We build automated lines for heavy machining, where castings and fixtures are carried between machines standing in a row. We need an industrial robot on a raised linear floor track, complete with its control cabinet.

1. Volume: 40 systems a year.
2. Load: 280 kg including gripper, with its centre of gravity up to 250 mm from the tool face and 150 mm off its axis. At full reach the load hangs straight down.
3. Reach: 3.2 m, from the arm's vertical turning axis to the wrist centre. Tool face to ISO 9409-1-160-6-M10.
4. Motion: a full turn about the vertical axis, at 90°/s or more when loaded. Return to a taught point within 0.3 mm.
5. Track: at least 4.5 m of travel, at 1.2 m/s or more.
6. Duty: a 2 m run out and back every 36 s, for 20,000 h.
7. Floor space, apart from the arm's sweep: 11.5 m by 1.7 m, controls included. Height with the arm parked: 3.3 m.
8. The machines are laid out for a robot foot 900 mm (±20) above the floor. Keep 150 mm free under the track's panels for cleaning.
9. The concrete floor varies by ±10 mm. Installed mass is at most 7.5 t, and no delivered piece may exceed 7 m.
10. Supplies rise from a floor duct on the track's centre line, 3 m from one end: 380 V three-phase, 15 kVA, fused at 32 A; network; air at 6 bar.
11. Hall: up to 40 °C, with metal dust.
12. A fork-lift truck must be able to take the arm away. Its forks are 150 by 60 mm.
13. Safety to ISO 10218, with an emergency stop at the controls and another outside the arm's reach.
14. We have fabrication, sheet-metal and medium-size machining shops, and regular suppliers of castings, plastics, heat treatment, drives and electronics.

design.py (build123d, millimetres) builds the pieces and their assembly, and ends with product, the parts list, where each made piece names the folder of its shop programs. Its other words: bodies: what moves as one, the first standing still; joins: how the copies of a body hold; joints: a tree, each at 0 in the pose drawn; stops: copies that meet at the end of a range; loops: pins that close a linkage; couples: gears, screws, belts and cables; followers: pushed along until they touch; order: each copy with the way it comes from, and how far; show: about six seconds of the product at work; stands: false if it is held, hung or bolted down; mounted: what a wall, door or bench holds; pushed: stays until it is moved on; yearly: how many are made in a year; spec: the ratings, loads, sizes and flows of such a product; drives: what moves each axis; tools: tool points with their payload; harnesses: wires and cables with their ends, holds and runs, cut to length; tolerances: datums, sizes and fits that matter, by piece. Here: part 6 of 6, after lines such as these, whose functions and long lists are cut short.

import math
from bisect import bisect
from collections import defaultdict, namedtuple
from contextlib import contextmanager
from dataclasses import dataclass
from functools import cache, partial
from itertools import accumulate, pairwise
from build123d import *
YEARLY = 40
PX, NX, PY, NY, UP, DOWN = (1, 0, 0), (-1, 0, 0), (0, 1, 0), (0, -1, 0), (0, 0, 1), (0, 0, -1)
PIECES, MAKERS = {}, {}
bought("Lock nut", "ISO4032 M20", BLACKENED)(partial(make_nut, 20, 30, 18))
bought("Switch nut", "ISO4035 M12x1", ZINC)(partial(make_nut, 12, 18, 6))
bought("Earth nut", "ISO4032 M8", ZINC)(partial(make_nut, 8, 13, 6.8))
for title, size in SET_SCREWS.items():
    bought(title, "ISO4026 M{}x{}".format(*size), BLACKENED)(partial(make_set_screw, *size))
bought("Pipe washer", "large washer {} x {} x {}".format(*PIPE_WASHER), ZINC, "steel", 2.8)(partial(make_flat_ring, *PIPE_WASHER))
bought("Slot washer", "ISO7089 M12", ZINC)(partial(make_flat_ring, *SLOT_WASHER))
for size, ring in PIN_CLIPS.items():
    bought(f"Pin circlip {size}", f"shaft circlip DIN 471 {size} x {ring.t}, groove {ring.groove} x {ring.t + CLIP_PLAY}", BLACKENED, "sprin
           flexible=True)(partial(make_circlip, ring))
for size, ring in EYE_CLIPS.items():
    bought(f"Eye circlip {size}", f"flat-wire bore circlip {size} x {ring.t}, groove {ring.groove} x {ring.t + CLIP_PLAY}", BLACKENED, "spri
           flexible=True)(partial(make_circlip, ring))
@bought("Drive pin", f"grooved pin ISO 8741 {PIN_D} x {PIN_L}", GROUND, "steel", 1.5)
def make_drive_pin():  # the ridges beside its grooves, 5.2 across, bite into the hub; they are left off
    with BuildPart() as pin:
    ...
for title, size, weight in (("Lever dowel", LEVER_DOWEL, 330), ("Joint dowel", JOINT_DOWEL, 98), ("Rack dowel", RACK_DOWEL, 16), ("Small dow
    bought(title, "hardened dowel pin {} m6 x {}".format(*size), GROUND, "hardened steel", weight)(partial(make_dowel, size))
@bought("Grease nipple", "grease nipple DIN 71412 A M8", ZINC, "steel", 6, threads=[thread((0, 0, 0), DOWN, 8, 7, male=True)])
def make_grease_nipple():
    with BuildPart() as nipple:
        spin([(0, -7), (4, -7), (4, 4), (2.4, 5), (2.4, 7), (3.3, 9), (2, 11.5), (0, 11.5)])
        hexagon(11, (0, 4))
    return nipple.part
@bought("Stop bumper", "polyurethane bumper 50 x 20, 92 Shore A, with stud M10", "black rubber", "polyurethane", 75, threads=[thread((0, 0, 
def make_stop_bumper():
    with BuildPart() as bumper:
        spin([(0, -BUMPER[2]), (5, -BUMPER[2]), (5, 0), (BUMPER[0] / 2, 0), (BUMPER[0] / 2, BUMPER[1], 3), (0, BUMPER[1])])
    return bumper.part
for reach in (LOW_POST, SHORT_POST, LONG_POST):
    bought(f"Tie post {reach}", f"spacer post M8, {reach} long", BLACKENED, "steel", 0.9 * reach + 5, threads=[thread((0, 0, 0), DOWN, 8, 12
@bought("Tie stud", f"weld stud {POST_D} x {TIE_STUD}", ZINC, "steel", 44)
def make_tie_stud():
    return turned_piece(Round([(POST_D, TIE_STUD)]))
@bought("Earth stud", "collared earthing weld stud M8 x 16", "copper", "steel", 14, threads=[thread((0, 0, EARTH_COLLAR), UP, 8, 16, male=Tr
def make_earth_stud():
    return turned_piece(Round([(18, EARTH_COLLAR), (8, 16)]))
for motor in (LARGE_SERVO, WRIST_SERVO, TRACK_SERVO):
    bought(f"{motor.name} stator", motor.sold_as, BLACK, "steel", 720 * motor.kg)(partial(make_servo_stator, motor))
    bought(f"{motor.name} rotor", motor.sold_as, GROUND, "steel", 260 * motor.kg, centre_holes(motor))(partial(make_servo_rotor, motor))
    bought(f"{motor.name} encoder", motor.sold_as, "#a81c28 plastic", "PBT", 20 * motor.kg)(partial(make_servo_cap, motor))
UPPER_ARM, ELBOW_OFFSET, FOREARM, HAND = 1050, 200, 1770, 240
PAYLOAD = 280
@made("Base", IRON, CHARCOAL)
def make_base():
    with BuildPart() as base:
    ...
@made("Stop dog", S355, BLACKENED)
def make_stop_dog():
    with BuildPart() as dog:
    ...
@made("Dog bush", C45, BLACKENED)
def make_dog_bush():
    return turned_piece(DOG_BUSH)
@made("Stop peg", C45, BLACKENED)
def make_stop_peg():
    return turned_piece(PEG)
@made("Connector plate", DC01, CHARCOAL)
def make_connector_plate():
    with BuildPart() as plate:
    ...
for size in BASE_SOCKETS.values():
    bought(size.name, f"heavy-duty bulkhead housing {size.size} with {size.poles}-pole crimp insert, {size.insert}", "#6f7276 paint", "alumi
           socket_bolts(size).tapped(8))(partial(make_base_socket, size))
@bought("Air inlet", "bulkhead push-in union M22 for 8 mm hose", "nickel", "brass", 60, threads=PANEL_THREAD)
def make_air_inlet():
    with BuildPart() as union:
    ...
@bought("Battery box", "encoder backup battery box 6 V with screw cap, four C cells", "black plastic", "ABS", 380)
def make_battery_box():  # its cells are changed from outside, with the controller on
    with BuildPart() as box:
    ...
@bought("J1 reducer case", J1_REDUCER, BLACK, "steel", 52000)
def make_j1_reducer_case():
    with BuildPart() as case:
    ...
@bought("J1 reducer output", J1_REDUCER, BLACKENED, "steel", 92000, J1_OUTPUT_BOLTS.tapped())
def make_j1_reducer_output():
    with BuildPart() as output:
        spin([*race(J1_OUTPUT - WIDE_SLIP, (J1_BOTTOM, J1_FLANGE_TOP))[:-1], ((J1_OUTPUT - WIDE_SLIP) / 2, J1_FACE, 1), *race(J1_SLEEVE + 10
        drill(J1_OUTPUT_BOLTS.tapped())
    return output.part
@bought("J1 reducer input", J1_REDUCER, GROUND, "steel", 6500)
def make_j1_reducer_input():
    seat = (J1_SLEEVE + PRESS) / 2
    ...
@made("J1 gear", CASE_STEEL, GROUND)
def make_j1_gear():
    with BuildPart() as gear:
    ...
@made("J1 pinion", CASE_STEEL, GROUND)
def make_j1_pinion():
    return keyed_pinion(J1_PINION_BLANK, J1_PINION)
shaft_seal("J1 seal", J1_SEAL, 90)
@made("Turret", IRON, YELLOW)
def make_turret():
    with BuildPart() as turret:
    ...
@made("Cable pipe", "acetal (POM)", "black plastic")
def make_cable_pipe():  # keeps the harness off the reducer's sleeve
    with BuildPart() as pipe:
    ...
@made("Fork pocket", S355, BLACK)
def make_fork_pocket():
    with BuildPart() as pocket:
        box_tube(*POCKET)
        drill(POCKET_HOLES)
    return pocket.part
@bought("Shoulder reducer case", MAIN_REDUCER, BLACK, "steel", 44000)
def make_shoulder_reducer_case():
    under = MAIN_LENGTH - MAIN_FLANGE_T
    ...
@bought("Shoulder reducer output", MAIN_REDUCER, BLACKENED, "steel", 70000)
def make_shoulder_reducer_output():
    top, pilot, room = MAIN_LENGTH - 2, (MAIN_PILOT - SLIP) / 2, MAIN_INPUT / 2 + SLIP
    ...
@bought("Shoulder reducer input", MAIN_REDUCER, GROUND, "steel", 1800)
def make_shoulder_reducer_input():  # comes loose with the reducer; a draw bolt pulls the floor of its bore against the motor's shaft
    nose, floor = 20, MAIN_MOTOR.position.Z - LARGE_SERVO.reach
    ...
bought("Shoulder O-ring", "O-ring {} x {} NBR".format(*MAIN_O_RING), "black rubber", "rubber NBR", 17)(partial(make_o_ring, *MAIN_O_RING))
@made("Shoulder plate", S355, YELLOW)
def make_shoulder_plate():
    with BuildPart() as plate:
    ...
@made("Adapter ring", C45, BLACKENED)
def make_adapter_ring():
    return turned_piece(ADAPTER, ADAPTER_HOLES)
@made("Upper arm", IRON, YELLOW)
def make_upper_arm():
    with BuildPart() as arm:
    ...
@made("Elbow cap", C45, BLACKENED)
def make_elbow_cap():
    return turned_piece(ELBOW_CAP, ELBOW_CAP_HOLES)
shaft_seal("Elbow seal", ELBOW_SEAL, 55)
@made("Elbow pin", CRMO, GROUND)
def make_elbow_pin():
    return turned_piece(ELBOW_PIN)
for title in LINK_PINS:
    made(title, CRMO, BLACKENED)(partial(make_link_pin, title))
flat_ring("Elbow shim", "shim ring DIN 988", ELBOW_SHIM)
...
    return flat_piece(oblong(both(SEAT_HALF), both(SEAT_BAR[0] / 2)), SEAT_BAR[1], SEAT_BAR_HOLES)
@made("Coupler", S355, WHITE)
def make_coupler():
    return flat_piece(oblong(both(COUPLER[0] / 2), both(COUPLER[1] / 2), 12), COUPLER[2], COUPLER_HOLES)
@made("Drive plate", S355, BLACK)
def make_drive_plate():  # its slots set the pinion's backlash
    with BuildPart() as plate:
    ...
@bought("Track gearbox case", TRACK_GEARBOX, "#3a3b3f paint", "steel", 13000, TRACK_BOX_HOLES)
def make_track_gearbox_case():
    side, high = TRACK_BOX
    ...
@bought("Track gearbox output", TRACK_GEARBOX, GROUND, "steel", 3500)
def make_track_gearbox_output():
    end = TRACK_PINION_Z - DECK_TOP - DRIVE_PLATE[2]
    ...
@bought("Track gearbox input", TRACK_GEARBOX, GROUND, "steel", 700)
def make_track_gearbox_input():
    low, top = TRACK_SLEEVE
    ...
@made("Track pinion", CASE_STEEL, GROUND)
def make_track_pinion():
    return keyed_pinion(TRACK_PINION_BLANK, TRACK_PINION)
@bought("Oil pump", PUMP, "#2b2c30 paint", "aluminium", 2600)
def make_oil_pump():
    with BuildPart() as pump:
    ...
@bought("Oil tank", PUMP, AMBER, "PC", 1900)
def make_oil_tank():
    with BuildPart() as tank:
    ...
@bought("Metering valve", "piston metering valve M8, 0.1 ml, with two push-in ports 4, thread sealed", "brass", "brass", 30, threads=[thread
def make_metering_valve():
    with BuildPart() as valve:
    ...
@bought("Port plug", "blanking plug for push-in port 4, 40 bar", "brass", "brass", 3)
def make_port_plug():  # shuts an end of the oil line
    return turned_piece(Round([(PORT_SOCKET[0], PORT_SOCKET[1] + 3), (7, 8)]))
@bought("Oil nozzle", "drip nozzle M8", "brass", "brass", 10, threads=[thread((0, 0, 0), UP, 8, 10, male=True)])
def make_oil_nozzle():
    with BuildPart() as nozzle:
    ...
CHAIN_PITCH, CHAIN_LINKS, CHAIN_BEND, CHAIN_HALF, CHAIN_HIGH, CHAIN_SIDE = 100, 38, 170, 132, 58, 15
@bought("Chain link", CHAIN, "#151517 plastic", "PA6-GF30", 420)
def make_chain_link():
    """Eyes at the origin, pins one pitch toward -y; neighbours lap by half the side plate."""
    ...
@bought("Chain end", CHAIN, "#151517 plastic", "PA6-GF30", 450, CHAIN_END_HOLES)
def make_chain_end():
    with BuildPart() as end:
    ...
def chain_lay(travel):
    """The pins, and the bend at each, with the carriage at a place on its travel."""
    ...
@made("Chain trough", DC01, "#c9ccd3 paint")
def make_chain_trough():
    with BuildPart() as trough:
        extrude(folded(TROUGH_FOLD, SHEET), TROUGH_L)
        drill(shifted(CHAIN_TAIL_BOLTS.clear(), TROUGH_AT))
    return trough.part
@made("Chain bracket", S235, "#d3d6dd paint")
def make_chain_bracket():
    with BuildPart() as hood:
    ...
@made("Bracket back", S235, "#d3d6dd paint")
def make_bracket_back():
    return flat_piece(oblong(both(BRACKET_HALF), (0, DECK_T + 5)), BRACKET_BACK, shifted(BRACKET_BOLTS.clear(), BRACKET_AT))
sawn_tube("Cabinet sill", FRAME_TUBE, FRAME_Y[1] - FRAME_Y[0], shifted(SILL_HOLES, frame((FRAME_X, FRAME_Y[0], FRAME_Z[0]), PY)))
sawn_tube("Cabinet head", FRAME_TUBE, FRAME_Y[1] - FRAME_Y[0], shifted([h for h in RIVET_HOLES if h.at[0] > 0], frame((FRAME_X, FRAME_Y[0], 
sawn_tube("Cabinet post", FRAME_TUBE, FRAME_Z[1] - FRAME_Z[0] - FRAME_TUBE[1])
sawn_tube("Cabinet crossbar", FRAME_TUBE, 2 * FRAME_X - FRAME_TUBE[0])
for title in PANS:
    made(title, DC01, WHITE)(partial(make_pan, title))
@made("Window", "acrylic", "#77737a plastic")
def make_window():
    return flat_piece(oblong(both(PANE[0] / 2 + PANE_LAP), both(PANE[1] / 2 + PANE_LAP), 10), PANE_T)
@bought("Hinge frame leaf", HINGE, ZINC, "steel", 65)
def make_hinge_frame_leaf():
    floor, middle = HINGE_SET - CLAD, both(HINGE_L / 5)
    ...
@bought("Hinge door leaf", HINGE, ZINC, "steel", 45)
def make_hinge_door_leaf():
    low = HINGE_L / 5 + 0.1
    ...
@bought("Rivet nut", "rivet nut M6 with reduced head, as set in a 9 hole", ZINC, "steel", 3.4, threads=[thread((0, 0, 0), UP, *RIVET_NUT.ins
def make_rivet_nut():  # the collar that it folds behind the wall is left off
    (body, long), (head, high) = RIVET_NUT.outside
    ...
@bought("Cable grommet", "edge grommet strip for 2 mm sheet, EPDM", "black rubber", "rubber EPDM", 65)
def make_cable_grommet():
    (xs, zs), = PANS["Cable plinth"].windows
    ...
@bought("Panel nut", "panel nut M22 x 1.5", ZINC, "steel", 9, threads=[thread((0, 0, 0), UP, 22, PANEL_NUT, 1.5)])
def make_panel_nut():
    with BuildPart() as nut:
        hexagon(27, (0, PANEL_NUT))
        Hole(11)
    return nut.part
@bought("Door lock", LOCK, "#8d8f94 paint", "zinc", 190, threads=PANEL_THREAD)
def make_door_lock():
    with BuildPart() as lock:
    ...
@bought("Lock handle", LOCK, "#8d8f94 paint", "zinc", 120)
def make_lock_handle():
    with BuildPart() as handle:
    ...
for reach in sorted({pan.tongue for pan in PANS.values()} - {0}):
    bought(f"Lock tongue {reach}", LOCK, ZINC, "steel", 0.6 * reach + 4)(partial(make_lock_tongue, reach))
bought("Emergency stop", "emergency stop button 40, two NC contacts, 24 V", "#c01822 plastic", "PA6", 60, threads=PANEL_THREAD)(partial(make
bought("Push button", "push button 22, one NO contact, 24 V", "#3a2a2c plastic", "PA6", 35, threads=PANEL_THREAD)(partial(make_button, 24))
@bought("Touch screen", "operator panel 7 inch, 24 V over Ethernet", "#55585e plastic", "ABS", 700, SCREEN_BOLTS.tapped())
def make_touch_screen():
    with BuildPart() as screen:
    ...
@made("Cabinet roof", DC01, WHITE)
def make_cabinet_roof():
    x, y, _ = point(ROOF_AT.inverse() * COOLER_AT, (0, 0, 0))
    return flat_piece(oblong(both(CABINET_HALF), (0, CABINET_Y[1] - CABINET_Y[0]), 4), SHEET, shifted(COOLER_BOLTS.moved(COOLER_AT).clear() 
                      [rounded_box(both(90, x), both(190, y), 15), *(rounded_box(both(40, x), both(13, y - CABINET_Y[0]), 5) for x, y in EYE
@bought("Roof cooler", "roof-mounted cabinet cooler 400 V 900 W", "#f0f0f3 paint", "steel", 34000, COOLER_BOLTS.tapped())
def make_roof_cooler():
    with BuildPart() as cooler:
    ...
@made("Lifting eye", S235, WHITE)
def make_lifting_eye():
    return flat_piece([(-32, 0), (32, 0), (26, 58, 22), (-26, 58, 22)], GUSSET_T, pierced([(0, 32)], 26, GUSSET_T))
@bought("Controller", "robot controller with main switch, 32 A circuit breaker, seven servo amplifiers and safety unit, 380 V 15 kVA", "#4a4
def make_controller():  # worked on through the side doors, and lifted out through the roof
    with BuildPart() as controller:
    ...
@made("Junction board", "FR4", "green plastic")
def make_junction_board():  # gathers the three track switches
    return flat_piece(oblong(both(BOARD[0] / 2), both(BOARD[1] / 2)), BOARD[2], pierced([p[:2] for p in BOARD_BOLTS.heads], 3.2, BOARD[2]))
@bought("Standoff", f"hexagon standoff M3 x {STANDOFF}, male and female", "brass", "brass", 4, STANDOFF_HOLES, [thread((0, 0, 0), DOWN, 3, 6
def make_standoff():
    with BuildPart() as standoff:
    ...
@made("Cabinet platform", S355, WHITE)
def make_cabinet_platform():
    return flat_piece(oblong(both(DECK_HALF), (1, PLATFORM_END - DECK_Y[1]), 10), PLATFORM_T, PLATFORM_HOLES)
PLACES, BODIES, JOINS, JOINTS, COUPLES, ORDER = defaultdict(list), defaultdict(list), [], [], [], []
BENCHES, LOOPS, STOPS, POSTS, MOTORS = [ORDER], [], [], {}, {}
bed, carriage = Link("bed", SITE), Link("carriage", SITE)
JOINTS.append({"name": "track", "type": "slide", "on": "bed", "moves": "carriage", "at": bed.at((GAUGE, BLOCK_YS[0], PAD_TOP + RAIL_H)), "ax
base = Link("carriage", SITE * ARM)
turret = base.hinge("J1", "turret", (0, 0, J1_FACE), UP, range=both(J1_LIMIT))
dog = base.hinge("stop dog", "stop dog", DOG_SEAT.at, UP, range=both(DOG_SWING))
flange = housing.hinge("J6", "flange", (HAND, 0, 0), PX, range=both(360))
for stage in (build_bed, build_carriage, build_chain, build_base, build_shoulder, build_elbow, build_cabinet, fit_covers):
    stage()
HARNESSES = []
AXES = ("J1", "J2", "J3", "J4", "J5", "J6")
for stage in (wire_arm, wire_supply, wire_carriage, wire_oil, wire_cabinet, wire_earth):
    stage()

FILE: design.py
def run(start, end, before, after, speed=1250):
    count = round(abs(end - start) / (CHAIN_PITCH / 2))
    for k in range(1, count + 1):
        travel, share = start + (end - start) * k / count, (1 - math.cos(math.pi * k / count)) / 2
        bends = {f"chain {n}": round(b - a, 6) for n, (a, b) in enumerate(zip(chain_lay(0)[1], chain_lay(travel)[1]), 1)}
        arm = {axis: round(before[axis] + (after[axis] - before[axis]) * share, 2) for axis in after}
        yield {"move": {"track": travel, **arm, **bends}, "seconds": CHAIN_PITCH / 2 / speed, "steady": True}


FOLDED, REACHING, PICKING, CARRYING, PLACING = (dict(zip(AXES, pose)) for pose in (
    (0, 0, 0, 0, 0, 0), (-60, 75, 75, 0, 0, 45), (-60, 108, 80, 0, -28, 90), (0, 60, 85, 0, 25, 90), (75, 95, 85, 90, -45, -90)))
SHOW = [{"move": REACHING, "seconds": 1.2}, {"move": PICKING, "seconds": 0.7}, {"move": CARRYING, "seconds": 0.9},
        *run(0, 2000, CARRYING, PLACING), {"move": {"J4": 0, "J5": -10, "J6": 0}, "seconds": 0.9},
        *run(2000, 0, {**PLACING, "J4": 0, "J5": -10, "J6": 0}, FOLDED)]

def copies(name):
    piece = MAKERS[name]()
    return [place * piece for place in PLACES[name]]


def drive(joint, rated, peak, speed, **words):
    _, servo, _, copy = MOTORS[joint]
    return {"joint": joint, "by": [f"{servo.name} stator-{copy}", f"{servo.name} rotor-{copy}"], "rated": rated, "peak": peak, "speed": speed, "brake": True, **words}


if __name__ == "__main__":
    assembly = Compound(children=[
        *copies("Beam short left"),  # Beam short left
        *copies("Cross member"),  # Cross member
        *copies("Pad short left"),  # Pad short left
        *copies("Beam cap"),  # Beam cap
        *copies("Joint flange"),  # Joint flange
        *copies("Post cap"),  # Post cap
        *copies("Skirt post"),  # Skirt post
        *copies("Leg cap"),  # Leg cap
        *copies("End leg"),  # End leg
        *copies("Sole plate"),  # Sole plate
        *copies("Gusset"),  # Gusset
        *copies("Bed leg"),  # Bed leg
        *copies("Beam short right"),  # Beam short right
        *copies("Pad short right"),  # Pad short right
        *copies("Leg tie"),  # Leg tie
        *copies("Earth stud"),  # Earth stud
        *copies("Earth nut"),  # Earth nut
        *copies("Chain trough"),  # Chain trough
        *copies("Tie stud"),  # Tie stud
        *copies("Beam long left"),  # Beam long left
        *copies("Pad long left"),  # Pad long left
        *copies("Beam long right"),  # Beam long right
        *copies("Pad long right"),  # Pad long right
        *copies("Joint dowel"),  # Joint dowel
        *copies("Cap screw M20x60, thread lock"),  # Cap screw M20x60, thread lock
        *copies("Lock nut"),  # Lock nut
        *copies("Levelling screw"),  # Levelling screw
        *copies("Floor plate"),  # Floor plate
        *copies("Foot stud"),  # Foot stud
        *copies("Anchor stud"),  # Anchor stud
        *copies("Bedding short left"),  # Bedding short left
        *copies("Bedding short right"),  # Bedding short right
        *copies("Bedding long left"),  # Bedding long left
        *copies("Bedding long right"),  # Bedding long right
        *copies("Rack"),  # Rack
        *copies("Cap screw M8x50, thread lock"),  # Cap screw M8x50, thread lock
        *copies("Switch cam"),  # Switch cam
        *copies("Cap screw M4x25, thread lock"),  # Cap screw M4x25, thread lock
        *copies("Rail"),  # Rail
        *copies("Cap screw M12x45, thread lock"),  # Cap screw M12x45, thread lock
        *copies("Rack dowel"),  # Rack dowel
        *copies("Runner block"),  # Runner block
        *copies("Arm seat"),  # Arm seat
        *copies("Seat bar"),  # Seat bar
        *copies("Carriage deck"),  # Carriage deck
        *copies("Buffer striker"),  # Buffer striker
        *copies("Small dowel"),  # Small dowel
        *copies("Cap screw M20x110, thread lock"),  # Cap screw M20x110, thread lock
        *copies("Coupler"),  # Coupler
        *copies("Cap screw M20x40, thread lock"),  # Cap screw M20x40, thread lock
        *copies("Oil nozzle"),  # Oil nozzle
        *copies("Cap screw M12x60, thread lock"),  # Cap screw M12x60, thread lock
        *copies("Cabinet platform"),  # Cabinet platform
        *copies("Cap screw M12x40, thread lock"),  # Cap screw M12x40, thread lock
        *copies("Drive plate"),  # Drive plate
        *copies("Track gearbox output"),  # Track gearbox output
        *copies("Track gearbox input"),  # Track gearbox input
        *copies("Track gearbox case"),  # Track gearbox case
        *copies("Cap screw M10x35, thread lock"),  # Cap screw M10x35, thread lock
        *copies("Track pinion"),  # Track pinion
        *copies("Pinion screw, thread lock"),  # Pinion screw, thread lock
        *copies("Slot washer"),  # Slot washer
        *copies("Track motor rotor"),  # Track motor rotor
        *copies("Track motor stator"),  # Track motor stator
        *copies("Track motor encoder"),  # Track motor encoder
        *copies("Cap screw M8x30, thread lock"),  # Cap screw M8x30, thread lock
        *copies("Limit switch"),  # Limit switch
        *copies("Switch nut"),  # Switch nut
        *copies("Metering valve"),  # Metering valve
        *copies("Port plug"),  # Port plug
        *copies("Tie post 30"),  # Tie post 30
        *copies("Oil pump"),  # Oil pump
        *copies("Oil tank"),  # Oil tank
        *copies("Cap screw M8x20, thread lock"),  # Cap screw M8x20, thread lock
        *copies("Tie post 70"),  # Tie post 70
        *copies("Chain bracket"),  # Chain bracket
        *copies("Bracket back"),  # Bracket back
        *copies("Cap screw M12x30, thread lock"),  # Cap screw M12x30, thread lock
        *copies("End plate"),  # End plate
        *copies("Buffer"),  # Buffer
        *copies("Mounting stud"),  # Mounting stud
        *copies("Stop station"),  # Stop station
        *copies("Mounting nut"),  # Mounting nut
        *copies("Chain end"),  # Chain end
        *copies("Button screw M6x12"),  # Button screw M6x12
        *copies("Chain link"),  # Chain link
        *copies("Base"),  # Base
        *copies("Battery box"),  # Battery box
        *copies("Tie post 190"),  # Tie post 190
        *copies("Stop dog"),  # Stop dog
        *copies("Dog bush"),  # Dog bush
        *copies("Connector plate"),  # Connector plate
        *copies("Motor socket"),  # Motor socket
        *copies("Cap screw M4x10, thread lock"),  # Cap screw M4x10, thread lock
        *copies("Signal socket"),  # Signal socket
        *copies("Air inlet"),  # Air inlet
        *copies("Panel nut"),  # Panel nut
        *copies("J1 reducer case"),  # J1 reducer case
        *copies("J1 reducer output"),  # J1 reducer output
        *copies("J1 reducer input"),  # J1 reducer input
        *copies("Cap screw M16x50, thread lock"),  # Cap screw M16x50, thread lock
        *copies("J1 gear"),  # J1 gear
        *copies("Turret"),  # Turret
        *copies("J1 seal"),  # J1 seal
        *copies("Stop peg"),  # Stop peg
        *copies("Cap screw M20x55, thread lock"),  # Cap screw M20x55, thread lock
        *copies("Stop bumper"),  # Stop bumper
        *copies("Cap screw M16x70, thread lock"),  # Cap screw M16x70, thread lock
        *copies("Cable pipe"),  # Cable pipe
        *copies("Pipe washer"),  # Pipe washer
        *copies("Cap screw M6x16, thread lock"),  # Cap screw M6x16, thread lock
        *copies("Grease nipple"),  # Grease nipple
        *copies("Grease plug"),  # Grease plug
        *copies("Main motor rotor"),  # Main motor rotor
        *copies("Main motor stator"),  # Main motor stator
        *copies("Main motor encoder"),  # Main motor encoder
        *copies("J1 pinion"),  # J1 pinion
        *copies("Fork pocket"),  # Fork pocket
        *copies("Upper arm"),  # Upper arm
        *copies("Bearing 25025 outer ring"),  # Bearing 25025 outer ring
        *copies("Bearing 25025 inner ring"),  # Bearing 25025 inner ring
        *copies("Crank shim"),  # Crank shim
        *copies("Crank"),  # Crank
        *copies("Shoulder reducer output"),  # Shoulder reducer output
        *copies("Shoulder reducer input"),  # Shoulder reducer input
        *copies("Shoulder reducer case"),  # Shoulder reducer case
        *copies("Cap screw M16x130, thread lock"),  # Cap screw M16x130, thread lock
        *copies("Shoulder O-ring"),  # Shoulder O-ring
        *copies("Shoulder plate"),  # Shoulder plate
        *copies("Adapter ring"),  # Adapter ring
        *copies("Cap screw M12x50, thread lock"),  # Cap screw M12x50, thread lock
        *copies("Wrist body"),  # Wrist body
        *copies("Trunnion"),  # Trunnion
        *copies("Bevel sleeve"),  # Bevel sleeve
        *copies("Needle cage"),  # Needle cage
        *copies("J6 bevel gear"),  # J6 bevel gear
        *copies("Drive pin"),  # Drive pin
        *copies("Sleeve washer"),  # Sleeve washer
        *copies("Cap screw M10x25, thread lock"),  # Cap screw M10x25, thread lock
        *copies("J5 seal"),  # J5 seal
        *copies("J5 side shaft"),  # J5 side shaft
        *copies("Bearing 6007 outer ring"),  # Bearing 6007 outer ring
        *copies("Bearing 6007 inner ring"),  # Bearing 6007 inner ring
        *copies("J5 bevel pinion"),  # J5 bevel pinion
        *copies("Needle cup"),  # Needle cup
        *copies("J6 side shaft"),  # J6 side shaft
        *copies("Side shaft key"),  # Side shaft key
        *copies("J6 bevel pinion"),  # J6 bevel pinion
        *copies("Bearing 6902 outer ring"),  # Bearing 6902 outer ring
        *copies("Bearing 6902 inner ring"),  # Bearing 6902 inner ring
        *copies("J5 side gear"),  # J5 side gear
        *copies("Bearing retainer"),  # Bearing retainer
        *copies("Gear spacer"),  # Gear spacer
        *copies("J6 side gear"),  # J6 side gear
        *copies("J5 centre gear"),  # J5 centre gear
        *copies("Bearing 6806 outer ring"),  # Bearing 6806 outer ring
        *copies("Bearing 6806 inner ring"),  # Bearing 6806 inner ring
        *copies("Gear washer"),  # Gear washer
        *copies("J6 centre gear"),  # J6 centre gear
        *copies("Bearing 6810 outer ring"),  # Bearing 6810 outer ring
        *copies("Bearing 6810 inner ring"),  # Bearing 6810 inner ring
        *copies("Wrist gear case"),  # Wrist gear case
        *copies("J4 reducer case"),  # J4 reducer case
        *copies("J4 reducer output"),  # J4 reducer output
        *copies("J4 reducer input"),  # J4 reducer input
        *copies("Cap screw M10x80, thread lock"),  # Cap screw M10x80, thread lock
        *copies("Wrist housing"),  # Wrist housing
        *copies("Seal race"),  # Seal race
        *copies("Wrist plug"),  # Wrist plug
        *copies("Carrier hub"),  # Carrier hub
        *copies("Cap screw M12x35, thread lock"),  # Cap screw M12x35, thread lock
        *copies("J5 reducer input"),  # J5 reducer input
        *copies("J5 reducer case"),  # J5 reducer case
        *copies("J5 reducer carrier"),  # J5 reducer carrier
        *copies("Cap screw M10x70, thread lock"),  # Cap screw M10x70, thread lock
        *copies("Cap screw M8x45, thread lock"),  # Cap screw M8x45, thread lock
        *copies("J5 cross shaft"),  # J5 cross shaft
        *copies("Bearing 6005 outer ring"),  # Bearing 6005 outer ring
        *copies("Bearing 6005 inner ring"),  # Bearing 6005 inner ring
        *copies("Cross shaft key"),  # Cross shaft key
        *copies("Bevel gear key"),  # Bevel gear key
        *copies("J5 bevel gear"),  # J5 bevel gear
        *copies("Thrust washer"),  # Thrust washer
        *copies("Bevel box cover"),  # Bevel box cover
        *copies("Cap screw M5x16, thread lock"),  # Cap screw M5x16, thread lock
        *copies("J5 cover"),  # J5 cover
        *copies("J6 reducer input"),  # J6 reducer input
        *copies("J6 reducer case"),  # J6 reducer case
        *copies("J6 reducer output"),  # J6 reducer output
        *copies("Cap screw M8x60, thread lock"),  # Cap screw M8x60, thread lock
        *copies("Tool flange"),  # Tool flange
        *copies("Forearm extension"),  # Forearm extension
        *copies("Forearm"),  # Forearm
        *copies("Elbow lever"),  # Elbow lever
        *copies("Lever dowel"),  # Lever dowel
        *copies("Centring ring"),  # Centring ring
        *copies("Tool outlet"),  # Tool outlet
        *copies("J4 shaft"),  # J4 shaft
        *copies("J4 spline"),  # J4 spline
        *copies("J4 gear"),  # J4 gear
        *copies("Bearing 6915 outer ring"),  # Bearing 6915 outer ring
        *copies("Bearing 6915 inner ring"),  # Bearing 6915 inner ring
        *copies("J6 shaft"),  # J6 shaft
        *copies("J6 spline"),  # J6 spline
        *copies("J6 gear"),  # J6 gear
        *copies("Bearing 6708 outer ring"),  # Bearing 6708 outer ring
        *copies("Bearing 6708 inner ring"),  # Bearing 6708 inner ring
        *copies("Steady tyre 6708"),  # Steady tyre 6708
        *copies("J5 shaft"),  # J5 shaft
        *copies("J5 spline"),  # J5 spline
        *copies("J5 gear"),  # J5 gear
        *copies("Bearing 6704 outer ring"),  # Bearing 6704 outer ring
        *copies("Bearing 6704 inner ring"),  # Bearing 6704 inner ring
        *copies("Steady tyre 6704"),  # Steady tyre 6704
        *copies("Gearbox lid"),  # Gearbox lid
        *copies("Wrist motor rotor"),  # Wrist motor rotor
        *copies("Wrist motor stator"),  # Wrist motor stator
        *copies("Wrist motor encoder"),  # Wrist motor encoder
        *copies("J4 pinion"),  # J4 pinion
        *copies("J6 pinion"),  # J6 pinion
        *copies("J5 pinion"),  # J5 pinion
        *copies("Elbow pin"),  # Elbow pin
        *copies("Elbow spacer"),  # Elbow spacer
        *copies("Elbow seal"),  # Elbow seal
        *copies("Bearing 33212 outer ring"),  # Bearing 33212 outer ring
        *copies("Bearing 33212 inner ring"),  # Bearing 33212 inner ring
        *copies("Elbow shim"),  # Elbow shim
        *copies("Elbow cap"),  # Elbow cap
        *copies("Link"),  # Link
        *copies("Bearing 22215 outer ring"),  # Bearing 22215 outer ring
        *copies("Bearing 22215 inner ring"),  # Bearing 22215 inner ring
        *copies("Eye circlip 130"),  # Eye circlip 130
        *copies("Crank spacer"),  # Crank spacer
        *copies("Bearing 22310 outer ring"),  # Bearing 22310 outer ring
        *copies("Bearing 22310 inner ring"),  # Bearing 22310 inner ring
        *copies("Eye circlip 110"),  # Eye circlip 110
        *copies("Lever spacer"),  # Lever spacer
        *copies("Crank pin"),  # Crank pin
        *copies("Pin circlip 75"),  # Pin circlip 75
        *copies("Link pin"),  # Link pin
        *copies("Pin circlip 50"),  # Pin circlip 50
        *copies("Controller"),  # Controller
        *copies("Standoff"),  # Standoff
        *copies("Junction board"),  # Junction board
        *copies("Cap screw M3x8, thread lock"),  # Cap screw M3x8, thread lock

        *copies("Cabinet sill"),  # Cabinet sill
        *copies("Cabinet post"),  # Cabinet post
        *copies("Cabinet head"),  # Cabinet head
        *copies("Rivet nut"),  # Rivet nut
        *copies("Cabinet crossbar"),  # Cabinet crossbar
        *copies("Control panel"),  # Control panel
        *copies("Cable plinth"),  # Cable plinth
        *copies("Side wall"),  # Side wall
        *copies("Rear wall"),  # Rear wall
        *copies("Side plinth"),  # Side plinth
        *copies("Front panel"),  # Front panel
        *copies("Lifting eye"),  # Lifting eye
        *copies("Hinge frame leaf"),  # Hinge frame leaf
        *copies("Hinge door leaf"),  # Hinge door leaf
        *copies("Side door right"),  # Side door right
        *copies("Window"),  # Window
        *copies("Door lock"),  # Door lock
        *copies("Lock handle"),  # Lock handle
        *copies("Lock tongue 38"),  # Lock tongue 38
        *copies("Side door left"),  # Side door left
        *copies("Side hatch"),  # Side hatch
        *copies("Lock tongue 85"),  # Lock tongue 85
        *copies("Front hatch"),  # Front hatch
        *copies("Front door"),  # Front door
        *copies("Cable grommet"),  # Cable grommet
        *copies("Emergency stop"),  # Emergency stop
        *copies("Push button"),  # Push button
        *copies("Touch screen"),  # Touch screen
        *copies("Cap screw M10x20, thread lock"),  # Cap screw M10x20, thread lock
        *copies("Cabinet roof"),  # Cabinet roof
        *copies("Roof cooler"),  # Roof cooler
        *copies("Button screw M6x16"),  # Button screw M6x16
        *copies("End skirt"),  # End skirt
        *copies("Skirt near"),  # Skirt near
        *copies("Rail cover short"),  # Rail cover short
        *copies("Skirt short"),  # Skirt short
        *copies("Skirt long"),  # Skirt long
        *copies("Rail cover long"),  # Rail cover long
        *copies("Skirt far"),  # Skirt far
    ])

product = {
    "name": "Six-axis industrial robot arm on a linear floor track",
    "yearly": YEARLY,
    "pieces": PIECES,
    "bodies": BODIES,
    "joins": JOINS,
    "joints": JOINTS,
    "stops": STOPS,
    "couples": COUPLES,
    "loops": LOOPS,
    "followers": [{"joint": "stop dog", "between": ["Stop dog-1", "Stop peg-1"], "pushed": True}],
    # Rated: the motor's lasting torque times the ratio, less losses, or the reducer's rating if that is lower.
    # The swinging arm pulls on the track with up to 8000 N for a second; the track's brake holds 9000.
    "drives": [drive("track", 5700, 15000, 1500),
               drive("J1", 4900, 12250, 110),
               drive("J2", 9000, 20000, 100),
               drive("J3", 9000, 20000, 100, **{"with": "J2"}),
               drive("J4", 1700, 4000, 125),
               drive("J5", 1700, 4000, 125, **{"with": "J4"}),
               drive("J6", 950, 2400, 205, **{"with": "J5"})],
    "tools": [{"on": "Tool flange-1", "at": flange.at((HAND, 0, 0)), "payload_kg": PAYLOAD}],
    "harnesses": HARNESSES,
    "tolerances": {"together": [["Forearm", "Elbow lever"], ["Forearm", "Gearbox lid"], ["Joint flange", "Joint flange"]]},
    "order": ORDER,
    "show": SHOW,
    "stands": False,
    "mounted": [copy for copy in BODIES["bed"] if copy.startswith(("Floor plate", "Anchor stud"))],
    # The mass is an estimate: arm 1600 kg, bed 2900, carriage 550, cabinet car 850
    "spec": {"grams": 5900000, "size": [BED_L, None, None], "volts": 380, "watts": 15000, "mates": [["Tool flange-1", "PCD 160"]],
             "loads": [{"on": "Tool flange-1", "newtons": round(9.81 * PAYLOAD), "way": DOWN, "at": flange.at((HAND, 0, 0))}]},
}
